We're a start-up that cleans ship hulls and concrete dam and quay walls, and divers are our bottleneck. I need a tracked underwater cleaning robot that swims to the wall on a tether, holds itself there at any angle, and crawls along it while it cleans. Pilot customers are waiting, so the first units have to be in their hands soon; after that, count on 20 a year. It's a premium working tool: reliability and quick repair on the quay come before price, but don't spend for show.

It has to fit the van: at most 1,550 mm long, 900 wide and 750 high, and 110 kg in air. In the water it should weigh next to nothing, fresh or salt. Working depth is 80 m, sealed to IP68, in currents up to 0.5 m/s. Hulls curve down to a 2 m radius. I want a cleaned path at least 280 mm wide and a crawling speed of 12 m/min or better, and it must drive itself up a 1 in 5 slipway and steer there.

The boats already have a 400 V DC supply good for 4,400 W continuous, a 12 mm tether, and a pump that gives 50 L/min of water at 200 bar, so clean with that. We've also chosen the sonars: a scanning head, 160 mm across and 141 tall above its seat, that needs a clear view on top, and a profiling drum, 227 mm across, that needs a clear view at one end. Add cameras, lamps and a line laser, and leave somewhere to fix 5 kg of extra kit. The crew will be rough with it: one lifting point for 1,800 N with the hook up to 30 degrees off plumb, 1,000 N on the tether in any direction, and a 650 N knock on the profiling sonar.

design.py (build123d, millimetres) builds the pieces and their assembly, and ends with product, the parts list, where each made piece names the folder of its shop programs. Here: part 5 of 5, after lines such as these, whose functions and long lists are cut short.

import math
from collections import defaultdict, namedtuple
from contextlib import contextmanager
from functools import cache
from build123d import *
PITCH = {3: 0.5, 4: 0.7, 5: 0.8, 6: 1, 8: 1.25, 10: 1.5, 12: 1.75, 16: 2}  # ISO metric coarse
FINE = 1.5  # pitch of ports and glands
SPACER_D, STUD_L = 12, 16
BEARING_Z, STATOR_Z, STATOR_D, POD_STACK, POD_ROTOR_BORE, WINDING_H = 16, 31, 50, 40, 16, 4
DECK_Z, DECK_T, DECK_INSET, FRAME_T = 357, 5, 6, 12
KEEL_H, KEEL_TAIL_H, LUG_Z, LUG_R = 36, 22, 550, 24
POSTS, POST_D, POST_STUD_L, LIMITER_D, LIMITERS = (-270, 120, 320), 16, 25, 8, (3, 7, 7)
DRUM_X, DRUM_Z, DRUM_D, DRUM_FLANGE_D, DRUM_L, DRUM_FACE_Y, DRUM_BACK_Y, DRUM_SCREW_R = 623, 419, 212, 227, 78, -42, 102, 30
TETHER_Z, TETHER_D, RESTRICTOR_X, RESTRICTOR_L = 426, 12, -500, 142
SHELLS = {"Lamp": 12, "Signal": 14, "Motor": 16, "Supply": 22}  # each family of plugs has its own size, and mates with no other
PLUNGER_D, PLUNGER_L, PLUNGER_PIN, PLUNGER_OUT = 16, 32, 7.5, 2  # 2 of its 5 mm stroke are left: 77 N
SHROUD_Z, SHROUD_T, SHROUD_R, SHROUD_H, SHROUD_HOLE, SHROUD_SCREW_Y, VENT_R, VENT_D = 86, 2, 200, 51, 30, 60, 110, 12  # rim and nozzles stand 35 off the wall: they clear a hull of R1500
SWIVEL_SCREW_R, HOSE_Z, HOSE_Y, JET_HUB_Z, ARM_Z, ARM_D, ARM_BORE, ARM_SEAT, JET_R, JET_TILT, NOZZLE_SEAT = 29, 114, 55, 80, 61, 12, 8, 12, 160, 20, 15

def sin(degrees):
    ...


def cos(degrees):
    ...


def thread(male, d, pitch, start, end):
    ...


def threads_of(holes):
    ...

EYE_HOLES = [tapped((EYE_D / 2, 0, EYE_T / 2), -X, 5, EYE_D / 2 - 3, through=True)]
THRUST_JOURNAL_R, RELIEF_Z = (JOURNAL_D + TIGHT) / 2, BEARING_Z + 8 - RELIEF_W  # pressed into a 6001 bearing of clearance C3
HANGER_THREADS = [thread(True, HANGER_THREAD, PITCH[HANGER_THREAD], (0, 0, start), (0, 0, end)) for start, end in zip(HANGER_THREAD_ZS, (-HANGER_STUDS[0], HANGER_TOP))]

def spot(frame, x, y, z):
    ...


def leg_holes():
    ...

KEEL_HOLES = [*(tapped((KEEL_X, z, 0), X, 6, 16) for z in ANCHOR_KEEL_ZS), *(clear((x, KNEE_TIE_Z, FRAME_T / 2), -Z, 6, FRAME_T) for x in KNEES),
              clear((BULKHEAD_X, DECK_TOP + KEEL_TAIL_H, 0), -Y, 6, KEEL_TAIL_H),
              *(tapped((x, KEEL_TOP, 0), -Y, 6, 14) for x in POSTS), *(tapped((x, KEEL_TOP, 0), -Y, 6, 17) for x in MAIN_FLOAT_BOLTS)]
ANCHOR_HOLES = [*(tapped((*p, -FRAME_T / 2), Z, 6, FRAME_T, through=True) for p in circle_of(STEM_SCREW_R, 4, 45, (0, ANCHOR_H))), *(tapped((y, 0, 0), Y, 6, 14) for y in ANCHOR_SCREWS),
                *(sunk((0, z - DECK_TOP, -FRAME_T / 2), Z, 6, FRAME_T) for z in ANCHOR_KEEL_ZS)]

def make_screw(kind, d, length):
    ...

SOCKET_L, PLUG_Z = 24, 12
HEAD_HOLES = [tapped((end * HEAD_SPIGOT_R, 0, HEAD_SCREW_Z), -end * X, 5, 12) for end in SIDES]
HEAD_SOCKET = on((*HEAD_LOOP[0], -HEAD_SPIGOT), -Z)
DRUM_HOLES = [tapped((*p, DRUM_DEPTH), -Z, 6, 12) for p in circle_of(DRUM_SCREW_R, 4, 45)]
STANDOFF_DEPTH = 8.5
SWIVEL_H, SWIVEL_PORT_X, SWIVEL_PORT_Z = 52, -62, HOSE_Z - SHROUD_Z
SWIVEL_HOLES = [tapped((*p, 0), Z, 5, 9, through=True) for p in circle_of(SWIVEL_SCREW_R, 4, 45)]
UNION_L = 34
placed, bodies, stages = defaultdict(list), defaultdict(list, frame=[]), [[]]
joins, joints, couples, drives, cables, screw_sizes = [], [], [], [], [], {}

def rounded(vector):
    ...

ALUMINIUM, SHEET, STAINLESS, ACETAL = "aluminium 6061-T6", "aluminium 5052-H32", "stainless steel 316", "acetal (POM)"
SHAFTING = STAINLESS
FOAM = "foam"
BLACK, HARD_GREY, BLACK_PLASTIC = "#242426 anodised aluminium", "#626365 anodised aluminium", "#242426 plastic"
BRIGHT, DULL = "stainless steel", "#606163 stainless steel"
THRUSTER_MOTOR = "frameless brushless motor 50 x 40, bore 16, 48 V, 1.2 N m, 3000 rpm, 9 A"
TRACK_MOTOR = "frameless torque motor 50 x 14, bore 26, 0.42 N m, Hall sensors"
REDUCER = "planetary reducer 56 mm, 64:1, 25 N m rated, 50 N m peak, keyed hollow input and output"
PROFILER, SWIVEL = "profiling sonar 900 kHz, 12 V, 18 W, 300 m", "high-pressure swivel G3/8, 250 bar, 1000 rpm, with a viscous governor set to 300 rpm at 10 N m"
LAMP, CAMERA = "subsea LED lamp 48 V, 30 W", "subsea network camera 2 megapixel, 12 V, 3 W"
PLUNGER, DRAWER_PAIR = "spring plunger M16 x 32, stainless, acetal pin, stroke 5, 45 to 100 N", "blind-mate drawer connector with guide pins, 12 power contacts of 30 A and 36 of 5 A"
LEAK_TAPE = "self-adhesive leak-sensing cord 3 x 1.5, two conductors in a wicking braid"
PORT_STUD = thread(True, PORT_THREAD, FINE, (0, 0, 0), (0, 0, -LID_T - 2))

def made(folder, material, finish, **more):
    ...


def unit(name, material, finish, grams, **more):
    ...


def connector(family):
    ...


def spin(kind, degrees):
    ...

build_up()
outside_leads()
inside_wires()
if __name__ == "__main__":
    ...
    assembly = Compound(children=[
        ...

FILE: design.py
        *[at * make_screw("Cap screw", 5, 25) for at in placed["Cap screw M5x25"]],  # Cap screw M5x25
        *[at * make_screw("Button screw", 5, 16) for at in placed["Button screw M5x16"]],  # Button screw M5x16
        *[at * make_screw("Cap screw", 3, 16) for at in placed["Cap screw M3x16"]],  # Cap screw M3x16
        *[at * make_screw("Cap screw", 4, 12) for at in placed["Cap screw M4x12"]],  # Cap screw M4x12
        *[at * make_screw("Button screw", 5, 10) for at in placed["Button screw M5x10"]],  # Button screw M5x10
        *[at * make_screw("Cap screw", 6, 100) for at in placed["Cap screw M6x100"]],  # Cap screw M6x100
        *[at * make_screw("Cap screw", 8, 160) for at in placed["Cap screw M8x160"]],  # Cap screw M8x160
        *[at * make_screw("Cap screw", 4, 35) for at in placed["Cap screw M4x35"]],  # Cap screw M4x35
        *[at * make_screw("Button screw", 4, 6) for at in placed["Button screw M4x6"]],  # Button screw M4x6
        *[at * make_screw("Button screw", 4, 8) for at in placed["Button screw M4x8"]],  # Button screw M4x8
        *[at * make_screw("Button screw", 4, 20) for at in placed["Button screw M4x20"]],  # Button screw M4x20
        *[at * make_screw("Button screw", 3, 10) for at in placed["Button screw M3x10"]],  # Button screw M3x10
        *[at * make_screw("Button screw", 3, 6) for at in placed["Button screw M3x6"]],  # Button screw M3x6
        *[at * make_screw("Button screw", 3, 12) for at in placed["Button screw M3x12"]],  # Button screw M3x12
        *[at * make_screw("Cap screw", 4, 70) for at in placed["Cap screw M4x70"]],  # Cap screw M4x70
        *[at * make_screw("Countersunk screw", 4, 12) for at in placed["Countersunk screw M4x12"]],  # Countersunk screw M4x12
    ])
    product = {
        "name": "Swim-and-crawl underwater cleaning robot",
        "yearly": 20,
        "pieces": {
            "Near inner plate": made("near_inner_plate", ALUMINIUM, HARD_GREY),
            "Far inner plate": made("far_inner_plate", ALUMINIUM, HARD_GREY),
            "Near outer plate": made("near_outer_plate", ALUMINIUM, HARD_GREY),
            "Far outer plate": made("far_outer_plate", ALUMINIUM, HARD_GREY),
            "Belt": made("belt", "rubber CR", "black rubber"),
            "Wheel": made("wheel", ACETAL, "grey plastic"),
            "Roller": made("roller", ACETAL, "grey plastic"),
            "Axle": made("axle", STAINLESS, BRIGHT),
            "Corner axle": made("corner_axle", STAINLESS, BRIGHT),
            "Slide shoe": made("slide_shoe", "HDPE", BLACK_PLASTIC),
            "Plate spacer": made("plate_spacer", STAINLESS, BRIGHT, threads=[thread(True, 6, 1, (0, 0, -2.5), (0, 0, -STUD_L))]),
            "Track float": made("track_float", FOAM, "#2d3a5e paint"),
            "Tension eye": made("tension_eye", STAINLESS, BRIGHT, threads=threads_of(EYE_HOLES)),
            "Tension block": made("tension_block", ALUMINIUM, "aluminium"),
            "Bush hub": made("bush_hub", ALUMINIUM, HARD_GREY),
            "Sprocket": made("sprocket", ALUMINIUM, HARD_GREY),
            "Drive shaft": made("drive_shaft", SHAFTING, BRIGHT),
            "Drive head": made("drive_head", ALUMINIUM, HARD_GREY),
            "Drive can": made("drive_can", ALUMINIUM, HARD_GREY),
            "Motor shaft": made("motor_shaft", STAINLESS, BRIGHT),
            "Pod": made("pod", ALUMINIUM, BLACK),
            "Nose cap": made("nose_cap", ALUMINIUM, BLACK),
            "Bearing shield": made("bearing_shield", ALUMINIUM, "aluminium"),
            "Propeller shaft": made("propeller_shaft", SHAFTING, BRIGHT),
            "Spider": made("spider", "PA12", BLACK_PLASTIC),
            "Level spider": made("level_spider", "PA12", BLACK_PLASTIC),
            "Level duct": made("level_duct", "PA12", BLACK_PLASTIC),
            "Well duct": made("well_duct", "PA12", BLACK_PLASTIC),
            "Right-hand propeller": made("right_hand_propeller", "PA12", BLACK_PLASTIC),
            "Left-hand propeller": made("left_hand_propeller", "PA12", BLACK_PLASTIC),
            "U-bolt": made("u_bolt", STAINLESS, DULL),
            "Duct hanger": made("duct_hanger", STAINLESS, DULL, threads=HANGER_THREADS),
            "Bulkhead": made("bulkhead", ALUMINIUM, BLACK, threads=threads_of(leg_holes())),
            "Cross frame": made("cross_frame", ALUMINIUM, BLACK, threads=threads_of(leg_holes())),
            "Trim weight": made("trim_weight", STAINLESS, DULL),
            "Deck": made("deck", ALUMINIUM, BLACK),
            "Bumper": made("bumper", "HDPE", "#2a2a2b plastic"),
            "Fairing": made("fairing", "ASA", "#16295a plastic"),
            "Stay": made("stay", STAINLESS, "blackened steel"),
            "Side float": made("side_float", FOAM, "#1a2c5b paint"),
            "Main float": made("main_float", FOAM, "#e8d9a0 paint"),
            "Cover post": made("cover_post", ALUMINIUM, BLACK),
            "Keel": made("keel", ALUMINIUM, BLACK, threads=threads_of(KEEL_HOLES)),
            "Keel knee": made("keel_knee", ALUMINIUM, BLACK),
            "Pod cradle": made("pod_cradle", "PA12", BLACK_PLASTIC),
            "Cap ring": made("cap_ring", ALUMINIUM, BLACK),
            "Heat saddle": made("heat_saddle", ALUMINIUM, "aluminium"),
            "Saddle post": made("saddle_post", ALUMINIUM, "aluminium"),
            "Plunger mast": made("plunger_mast", ALUMINIUM, "aluminium"),
            "Cover": made("cover", "ASA", "#ff5420 plastic"),
            "Cover boss": made("cover_boss", "ASA", "#ff5420 plastic"),
            "Hatch": made("hatch", "ASA", "#22386c plastic"),
            "Lamp clamp": made("lamp_clamp", ALUMINIUM, HARD_GREY),
            "Sonar bracket": made("sonar_bracket", ALUMINIUM, BLACK),
            "Sonar neck": made("sonar_neck", "PA12", "#28282a plastic"),
            "Laser strap": made("laser_strap", STAINLESS, BRIGHT, flexible=True),
            "Laser foot": made("laser_foot", "PA12", "#30343a plastic"),
            "Tether anchor": made("tether_anchor", ALUMINIUM, BLACK, threads=threads_of(ANCHOR_HOLES)),
            "Tether stem": made("tether_stem", STAINLESS, BRIGHT),
            "Bend restrictor": made("bend_restrictor", "TPU", "#2a2a2b plastic"),
            "Pressure tube": made("pressure_tube", ALUMINIUM, BLACK),
            "End cap": made("end_cap", ALUMINIUM, BLACK),
            "Tray": made("tray", SHEET, "aluminium"),
            "Power board": made("power_board", "FR4", "green"),
            "Control board": made("control_board", "FR4", "green"),
            "Accessory board": made("accessory_board", "FR4", "green"),
            "Shroud": made("shroud", SHEET, BLACK),
            "Jet hub": made("jet_hub", STAINLESS, BRIGHT),
            "Jet arm": made("jet_arm", STAINLESS, BRIGHT),
            "Jet head": made("jet_head", STAINLESS, BRIGHT),
            "Bearing 6001 inner ring": {"bought": "BEARING 6001", "finish": "steel"},
            "Bearing 6001 outer ring": {"bought": "BEARING 6001", "finish": "steel"},
            "Bearing 608 inner ring": {"bought": "BEARING 608", "finish": "steel"},
            "Bearing 608 outer ring": {"bought": "BEARING 608", "finish": "steel"},
            "Bearing 6805 inner ring": {"bought": "BEARING 6805", "finish": "steel"},
            "Bearing 6805 outer ring": {"bought": "BEARING 6805", "finish": "steel"},
            "Wave washer": unit("wave spring washer for bearing 608, 21.6 x 17.8 x 0.3, 30 N", "spring steel", "bright steel", 0.277, flexible=True),
            "Thruster motor stator": unit(THRUSTER_MOTOR, "laminated silicon steel", "steel", 255),
            "Thruster motor windings": unit(THRUSTER_MOTOR, "copper, potted", "copper", 40),
            "Thruster motor rotor": unit(THRUSTER_MOTOR, "steel ring with neodymium magnets", "nickel", 210),
            "Track motor stator": unit(TRACK_MOTOR, "laminated silicon steel", "steel", 79),
            "Track motor windings": unit(TRACK_MOTOR, "copper, potted", "copper", 35),
            "Track motor rotor": unit(TRACK_MOTOR, "steel ring with neodymium magnets", "nickel", 49),
            "Reducer case": unit(REDUCER, "steel", "blackened steel", 790),
            "Reducer output": unit(REDUCER, "steel", "steel", 55),
            "Reducer input": unit(REDUCER, "steel", "steel", 50),
            "Shaft seal 10x22x7": unit("rotary shaft seal 10 x 22 x 7, pressure type with PTFE lip, 10 bar, FKM", "rubber FKM", "black rubber", 4.6),
            "Shaft seal 24x35x7": unit("rotary shaft seal 24 x 35 x 7, pressure type, 10 bar, FKM", "rubber FKM", "black rubber", 7),
            "O-ring 48x2": {"bought": "ORING 48x2", "finish": "black rubber"},
            "O-ring 53x2": {"bought": "ORING 53x2", "finish": "black rubber"},
            "O-ring 185x3.55": {"bought": "ORING 185x3.55", "finish": "black rubber"},
            "Wheel bush": unit("flanged plain bush 16 x 18 x 17, flange 24, plastic", "acetal with solid lubricant", "dark grey plastic", 1.6),
            "Shaft bush": unit("flanged plain bush 20 x 23 x 16.5, flange 30, plastic", "acetal with solid lubricant", "dark grey plastic", 3),
            "Belt cord": unit("endless open-weave aramid band 52 x 1, 2103 long, dipped for bonding to rubber, 12 kN", "aramid fabric", "#c9b458 plastic", 140),
            "Circlip 25": unit("shaft circlip DIN 471 25 x 1.2, groove 23.9 x 1.3", "stainless spring steel", BRIGHT, 1.8, flexible=True),
            "Circlip 20": unit("shaft circlip DIN 471 20 x 1.2, groove 19 x 1.3", "stainless spring steel", BRIGHT, 1.3, flexible=True),
            "Key 6x6x32": unit("parallel key DIN6885 A 6 x 6 x 32, stainless A4", "stainless steel 316", BRIGHT, 8.7),
            "Key 5x5x20": unit("parallel key DIN6885 A 5 x 5 x 20, steel C45", "steel C45", "bright steel", 3.7),
            "Key 3x3x10": unit("parallel key DIN6885 A 3 x 3 x 10, steel C45", "steel C45", "bright steel", 0.7),
            "Insert M4": {"bought": "INSERT M4x8", "finish": "brass"},
            "Insert M6": {"bought": "INSERT M6x10", "finish": "brass"},
            "Cross pin": {"bought": "ISO2338 3x20", "finish": BRIGHT},
            "Tension rod": {"bought": "ROD M5x45", "finish": BRIGHT},
            "Post stud": {"bought": f"ROD M6x{POST_STUD_L}", "finish": BRIGHT},
            "Sealing screw": unit("self-sealing countersunk screw M4 x 20 with an O-ring under its head, 100 bar, stainless A4", "stainless steel 316", DULL, 2.3, threads=[thread(True, 4, PITCH[4], (0, 0, -2.5), (0, 0, -20))]),
            "Nut M4": {"bought": "ISO4032 M4", "finish": BRIGHT},
            "Lock nut M4": {"bought": "ISO10511 M4", "finish": BRIGHT},
            "Nut M5": {"bought": "ISO4032 M5", "finish": BRIGHT},
            "Lock nut M5": {"bought": "ISO7040 M5", "finish": BRIGHT},
            "Lock nut M6": {"bought": "ISO7040 M6", "finish": BRIGHT},
            "Plate screw": {"bought": "ISO7380 M4x16", "finish": "blackened stainless steel"},
            "Tapping screw 4.2x16": {"bought": "TAPPING 4.2x16", "finish": BRIGHT},
            "Tapping screw 4.2x13": {"bought": "TAPPING 4.2x13", "finish": BRIGHT},
            "Tapping screw 2.9x9.5": {"bought": "TAPPING 2.9x9.5", "finish": BRIGHT},
            "Washer M8": unit("thick washer DIN 7349 8.4 x 21 x 4, stainless A4", "stainless steel 316", BRIGHT, 9.2),
            "Large washer M8": unit("large washer ISO 7093 M8, stainless A4", "stainless steel 316", BRIGHT, 6.3),
            "Large washer M6": unit("large washer ISO 7093 M6, stainless A4", "stainless steel 316", BRIGHT, 2.8),
            "Toothed washer M4": unit("toothed lock washer DIN 6797 A 4.3 x 8 x 0.5, stainless A4", "stainless steel 316", BRIGHT, 0.1),
            "Toothed washer M6": unit("toothed lock washer DIN 6797 A 6.4 x 11 x 0.7, stainless A4", "stainless steel 316", BRIGHT, 0.3),
            "Clinch nut M8": unit("self-clinching nut M8 for a 10.5 hole, stainless", "stainless steel 304", BRIGHT, 3.7, threads=[thread(False, 8, PITCH[8], (0, 0, -1.4), (0, 0, 5.5))]),
            "Grommet": unit("push-in rubber grommet for a 28 mm hole, 28 x 22, 5 mm panel", "rubber EPDM", "black rubber", 3.4),
            "Edge grommet": unit("self-adhesive grommet strip, U section for a 5 mm panel, cut to 170", "rubber EPDM", "black rubber", 4, flexible=True),
            "Cable bush": unit("cable bush 6.4 x 8.3 x 9, silicone", "silicone rubber", "white plastic", 0.4),
            "Hatch tape": unit("self-adhesive foam tape 10 x 1", "EPDM foam", "black rubber", 1.6),
            "Earth lug": unit("ring terminal M4 for the earth wire, 2.5 mm2", "tinned copper", "nickel", 1.6),
            "Limiter 3": unit("spacer sleeve 6.2 x 8 x 3, stainless A4", "stainless steel 316", BRIGHT, 0.5),
            "Limiter 7": unit("spacer sleeve 6.2 x 8 x 7, stainless A4", "stainless steel 316", BRIGHT, 1.1),
            "Standoff": unit("hexagon standoff M6 x 12, male and female, stainless A4", "stainless steel 316", BRIGHT, 8, threads=[thread(True, 6, 1, (0, 0, 0), (0, 0, -8)), thread(False, 6, 1, (0, 0, FRAME_T), (0, 0, FRAME_T - STANDOFF_DEPTH))]),
            "Plunger body": unit(PLUNGER, "stainless steel 303", BRIGHT, 34, threads=[thread(True, PLUNGER_D, PITCH[PLUNGER_D], (0, 0, 0), (0, 0, -PLUNGER_L))]),
            "Plunger pin": unit(PLUNGER, "acetal", "white plastic", 1),
            "Tray sleeve": unit("flanged sleeve 4.2 x 6 x 4.7, flange 11, stainless A4", "stainless steel 316", BRIGHT, 1.3),
            "Tray spacer": unit("aluminium spacer 4.3 x 9 x 3", "aluminium", "aluminium", 0.4),
            "Float spacer": unit("spacer washer 6.4 x 24 x 5, nylon", "PA6", "white plastic", 2.4),
            "Board spacer": unit("aluminium spacer 3.2 x 6 x 8", "aluminium", "aluminium", 0.4),
            "Drawer spacer": unit("aluminium spacer 4.3 x 8 x 10", "aluminium", "aluminium", 1),
            "Drawer socket": unit(f"{DRAWER_PAIR}, floating socket", "glass-filled PBT", BLACK_PLASTIC, 75),
            "Drawer plug": unit(f"{DRAWER_PAIR}, fixed plug", "glass-filled PBT", BLACK_PLASTIC, 55),
            "Penetrator": unit("subsea cable gland M16 x 1.5 with face seal, screen clamp and boot, cable 7 mm, 300 m", "aluminium and polyurethane", BLACK, 22, threads=[thread(True, 16, FINE, (0, 0, 0), (0, 0, -11))]),
            **{name: entry for family in SHELLS for name, entry in connector(family).items()},
            "Port plug": unit("blanking and vacuum port plug M12 x 1.5 with face seal", "aluminium", BLACK, 12, threads=[PORT_STUD]),
            "Depth sensor": unit("pressure sensor 30 bar, I2C, M12 x 1.5 with face seal", "stainless steel 316", BRIGHT, 35, threads=[PORT_STUD]),
            "Motor driver": unit("brushless motor driver 48 V, 12 A, 25 A peak for 2 s, settable input and phase limits, stall cut-out, CAN, Hall inputs", "aluminium", "#1d4f91 paint", 55),
            "Main converter": unit("isolated DC-DC converter 400 V to 48 V, 3000 W, baseplate cooled, fused input", "aluminium", "aluminium", 650),
            "Auxiliary converter": unit("isolated DC-DC converter 36-75 V to 12 V, 75 W, current-limited", "aluminium", BLACK, 55),
            "Brake chopper": unit("brake chopper with its resistor for a 48 V bus, cuts in at 52 V, 15 A peak, 100 W for 30 s, 20 W steady", "aluminium", "aluminium", 110),
            "Modem fuse holder": unit("covered two-pole fuse holder with two ceramic fuses 6.3 x 32, 0.5 A, 500 V DC", "glass-filled PBT", BLACK_PLASTIC, 28),
            "Modem": unit("power-line modem with 5-port Ethernet switch and serial port, 12 V, 5 W", "aluminium", "grey paint", 120),
            "Wall leak probe": unit(f"{LEAK_TAPE}, 580 long", "polyester and stainless wire", "white plastic", 3),
            "Cap leak probe": unit(f"{LEAK_TAPE}, 485 long", "polyester and stainless wire", "white plastic", 2.5),
            "Scanning sonar": unit("scanning sonar 675 kHz, 12 V, 10 W, 300 m", "aluminium and polyurethane", "#28282a plastic", 3400,
                                   threads=[*threads_of(HEAD_HOLES), thread(True, SHELLS["Signal"], FINE, spot(HEAD_SOCKET, 0, 0, PLUG_Z), spot(HEAD_SOCKET, 0, 0, SOCKET_L))]),
            "Profiling sonar": unit(PROFILER, "aluminium", "#303032 paint", 3900, threads=threads_of(DRUM_HOLES)),
            "Sonar face": unit(PROFILER, "polyurethane", "#6c6c6e plastic", 250),
            "Lamp": unit(LAMP, "aluminium", BLACK, 430),
            "Lamp window": unit(LAMP, "glass", "clear", 26),
            "Camera": unit(CAMERA, "aluminium", BLACK, 190),
            "Camera window": unit(CAMERA, "glass", "clear", 9),
            "Laser": unit("subsea line laser 520 nm, 12 V, 1 W", "aluminium", BLACK, 70),
            "Tether": unit("neutrally buoyant tether 12 mm, two cores and earth, 600 V, 20 A, aramid braid 10 kN", "polyurethane", BLACK_PLASTIC, 21),
            "Tether potting": unit("epoxy potting resin for rope sockets", "epoxy resin", "amber plastic", 4),
            "Anode": unit("zinc anode 100 x 30 x 14", "zinc", "zinc", 240),
            "Swivel body": unit(SWIVEL, "stainless steel 316", BRIGHT, 780, threads=threads_of(SWIVEL_HOLES)),
            "Swivel spindle": unit(SWIVEL, "stainless steel 316", BRIGHT, 80, threads=[thread(True, 16, FINE, (0, 0, JET_HUB_Z - SHROUD_Z), (0, 0, JET_HUB_Z - SHROUD_Z - 9))]),
            "Jet nozzle": unit("cavitation nozzle 1.6 mm, M10 x 1, 250 bar", "stainless steel 316", BRIGHT, 13, threads=[thread(True, 10, 1, (0, 0, 0), (0, 0, -6.5))]),
            "Hose union": unit("bulkhead hose union ISO 8434-1 10 L, M16 x 1.5, 315 bar", "stainless steel 316", BRIGHT, 80, threads=[thread(True, 16, FINE, (0, 0, 0), (0, 0, -UNION_L))]),
            "Union nut": unit("lock nut M16 x 1.5, stainless A4", "stainless steel 316", BRIGHT, 10, threads=[thread(False, 16, FINE, (0, 0, 0), (0, 0, 6))]),
            **{name: {"bought": size, "finish": DULL if name.startswith("Countersunk") else BRIGHT} for name, size in screw_sizes.items()},  # stainless A4
        },
        "tolerances": {"Propeller shaft": {"features": [{"at": [THRUST_JOURNAL_R, 0, BEARING_Z + 4], "size": [-0.006, 0.002], "ra": 0.4}]}},
        "bodies": bodies,
        "joins": joins,
        "joints": joints,
        "couples": couples,
        "drives": drives,
        "rolls": {"along": [1, 0, 0], "wheels": []},  # it runs on its belts, 330 mm to a turn of the sprockets
        "balances": True,  # it swims
        "tools": [{"on": "Shroud-1", "at": [0, 0, SHROUD_Z - SHROUD_H], "payload_kg": 5}],  # in air; an accessory brings its own float
        # 400 V DC, 10.8 A at most, as the controller sets the drivers' input limits to 74 A in all: tether, its yellow core, the supply plug, which fits no other socket, and both main converters; the modem takes its data from the same pair, behind a 0.5 A fuse in each pole.
        #   The tether's earth core goes to a stud on the raised cap, and on by wires to the tray, the tube's own stud and the low cap; toothed washers bond the frame, and the leads' screens the pods.
        #   At the surface, the stop button, an insulation monitor and the loss of the link each open the tether's contactor, which cuts every drive, and the pump's dump valve, which stops the jet.
        #   The controller's watchdog stops the drivers too.
        # 48 V, 62 A from each main converter, for 45 A rated and 59 A with every driver at its limit: one power board each, with a 15 A fuse and a red pair for each driver.
        #   Eight thruster motors, sensorless, 8.7 A rated and 24 A peak in the phases, input limited to 11 A; two track motors with Hall sensors, 3.6 A rated, limited to 7 A, which is 40 N m.
        #   Each has its own driver, blue wire, 30 A socket and plug, 7 mm lead and penetrator; the low cap's wires pass the drawer connector.
        #   Four lamps, 0.6 A each: switched on the power boards by the controller, white wire, socket, plug, 5 mm lead.
        #   Each power board feeds one auxiliary converter through a 3 A fuse, and its surge diode has a fuse too.
        # 12 V, 0.6 A from the near auxiliary converter: controller and modem alone; nothing of this rail leaves the housing.
        # 12 V, 2.9 A from the far auxiliary converter: the accessory board, with a resettable fuse and a red pair each for two cameras (0.25 A), two sonars (0.8 and 1.5 A) and the laser, which the controller switches through an optocoupler.
        #   The modem's switch reads cameras and sonars by the grey wires, through its transformers.
        # The controller commands the ten drivers over the violet CAN chain, and reads attitude, depth, and a loop of two leak probes on each cap. There are no holding brakes and no fans.
        "cables": cables,
        "order": stages[0],
        "show": [
            {"move": {**spin("horizontal", 1080), **spin("vertical", 540)}, "seconds": 1.5, "steady": True},
            {"light": True, "seconds": 0.3},
            {"move": {**spin("vertical", 2160), "roll": 330, "near track": 360, "far track": 360, "jet rotor": 1440}, "seconds": 2.5, "steady": True},
            {"move": {**spin("vertical", 3240), "roll": 550, "near track": 600, "far track": 600, "jet rotor": 2400}, "seconds": 1.7, "steady": True},
        ],
        "spec": {"grams": 80000, "volts": 400, "watts": 4400, "ip": 68,
                 "loads": [{"on": "Tether-1", "newtons": 1000, "way": [-1, 0, 0]},
                           *({"on": "Tether stem-1", "newtons": 1000, "way": way, "at": [RESTRICTOR_X - RESTRICTOR_L, 0, TETHER_Z]} for way in ([0, 1, 0], [0, 0, 1])),
                           *({"on": "Keel-1", "newtons": 1800, "way": rounded((0, sin(lean), cos(lean))), "at": [0, 0, LUG_Z + LUG_R / 2]} for lean in (0, 30)),
                           {"on": "Profiling sonar-1", "newtons": 650, "way": [0, 0, -1], "at": [DRUM_X, 0, DRUM_Z + DRUM_D / 2]}],
                 "flows": [{"of": "water", "bar": 200, "in": [SWIVEL_PORT_X + 2, 0, HOSE_Z], "out": rounded(spot(placed["Jet nozzle"][0], 0, 0, 9)), "bore": 1.6}]},
    }
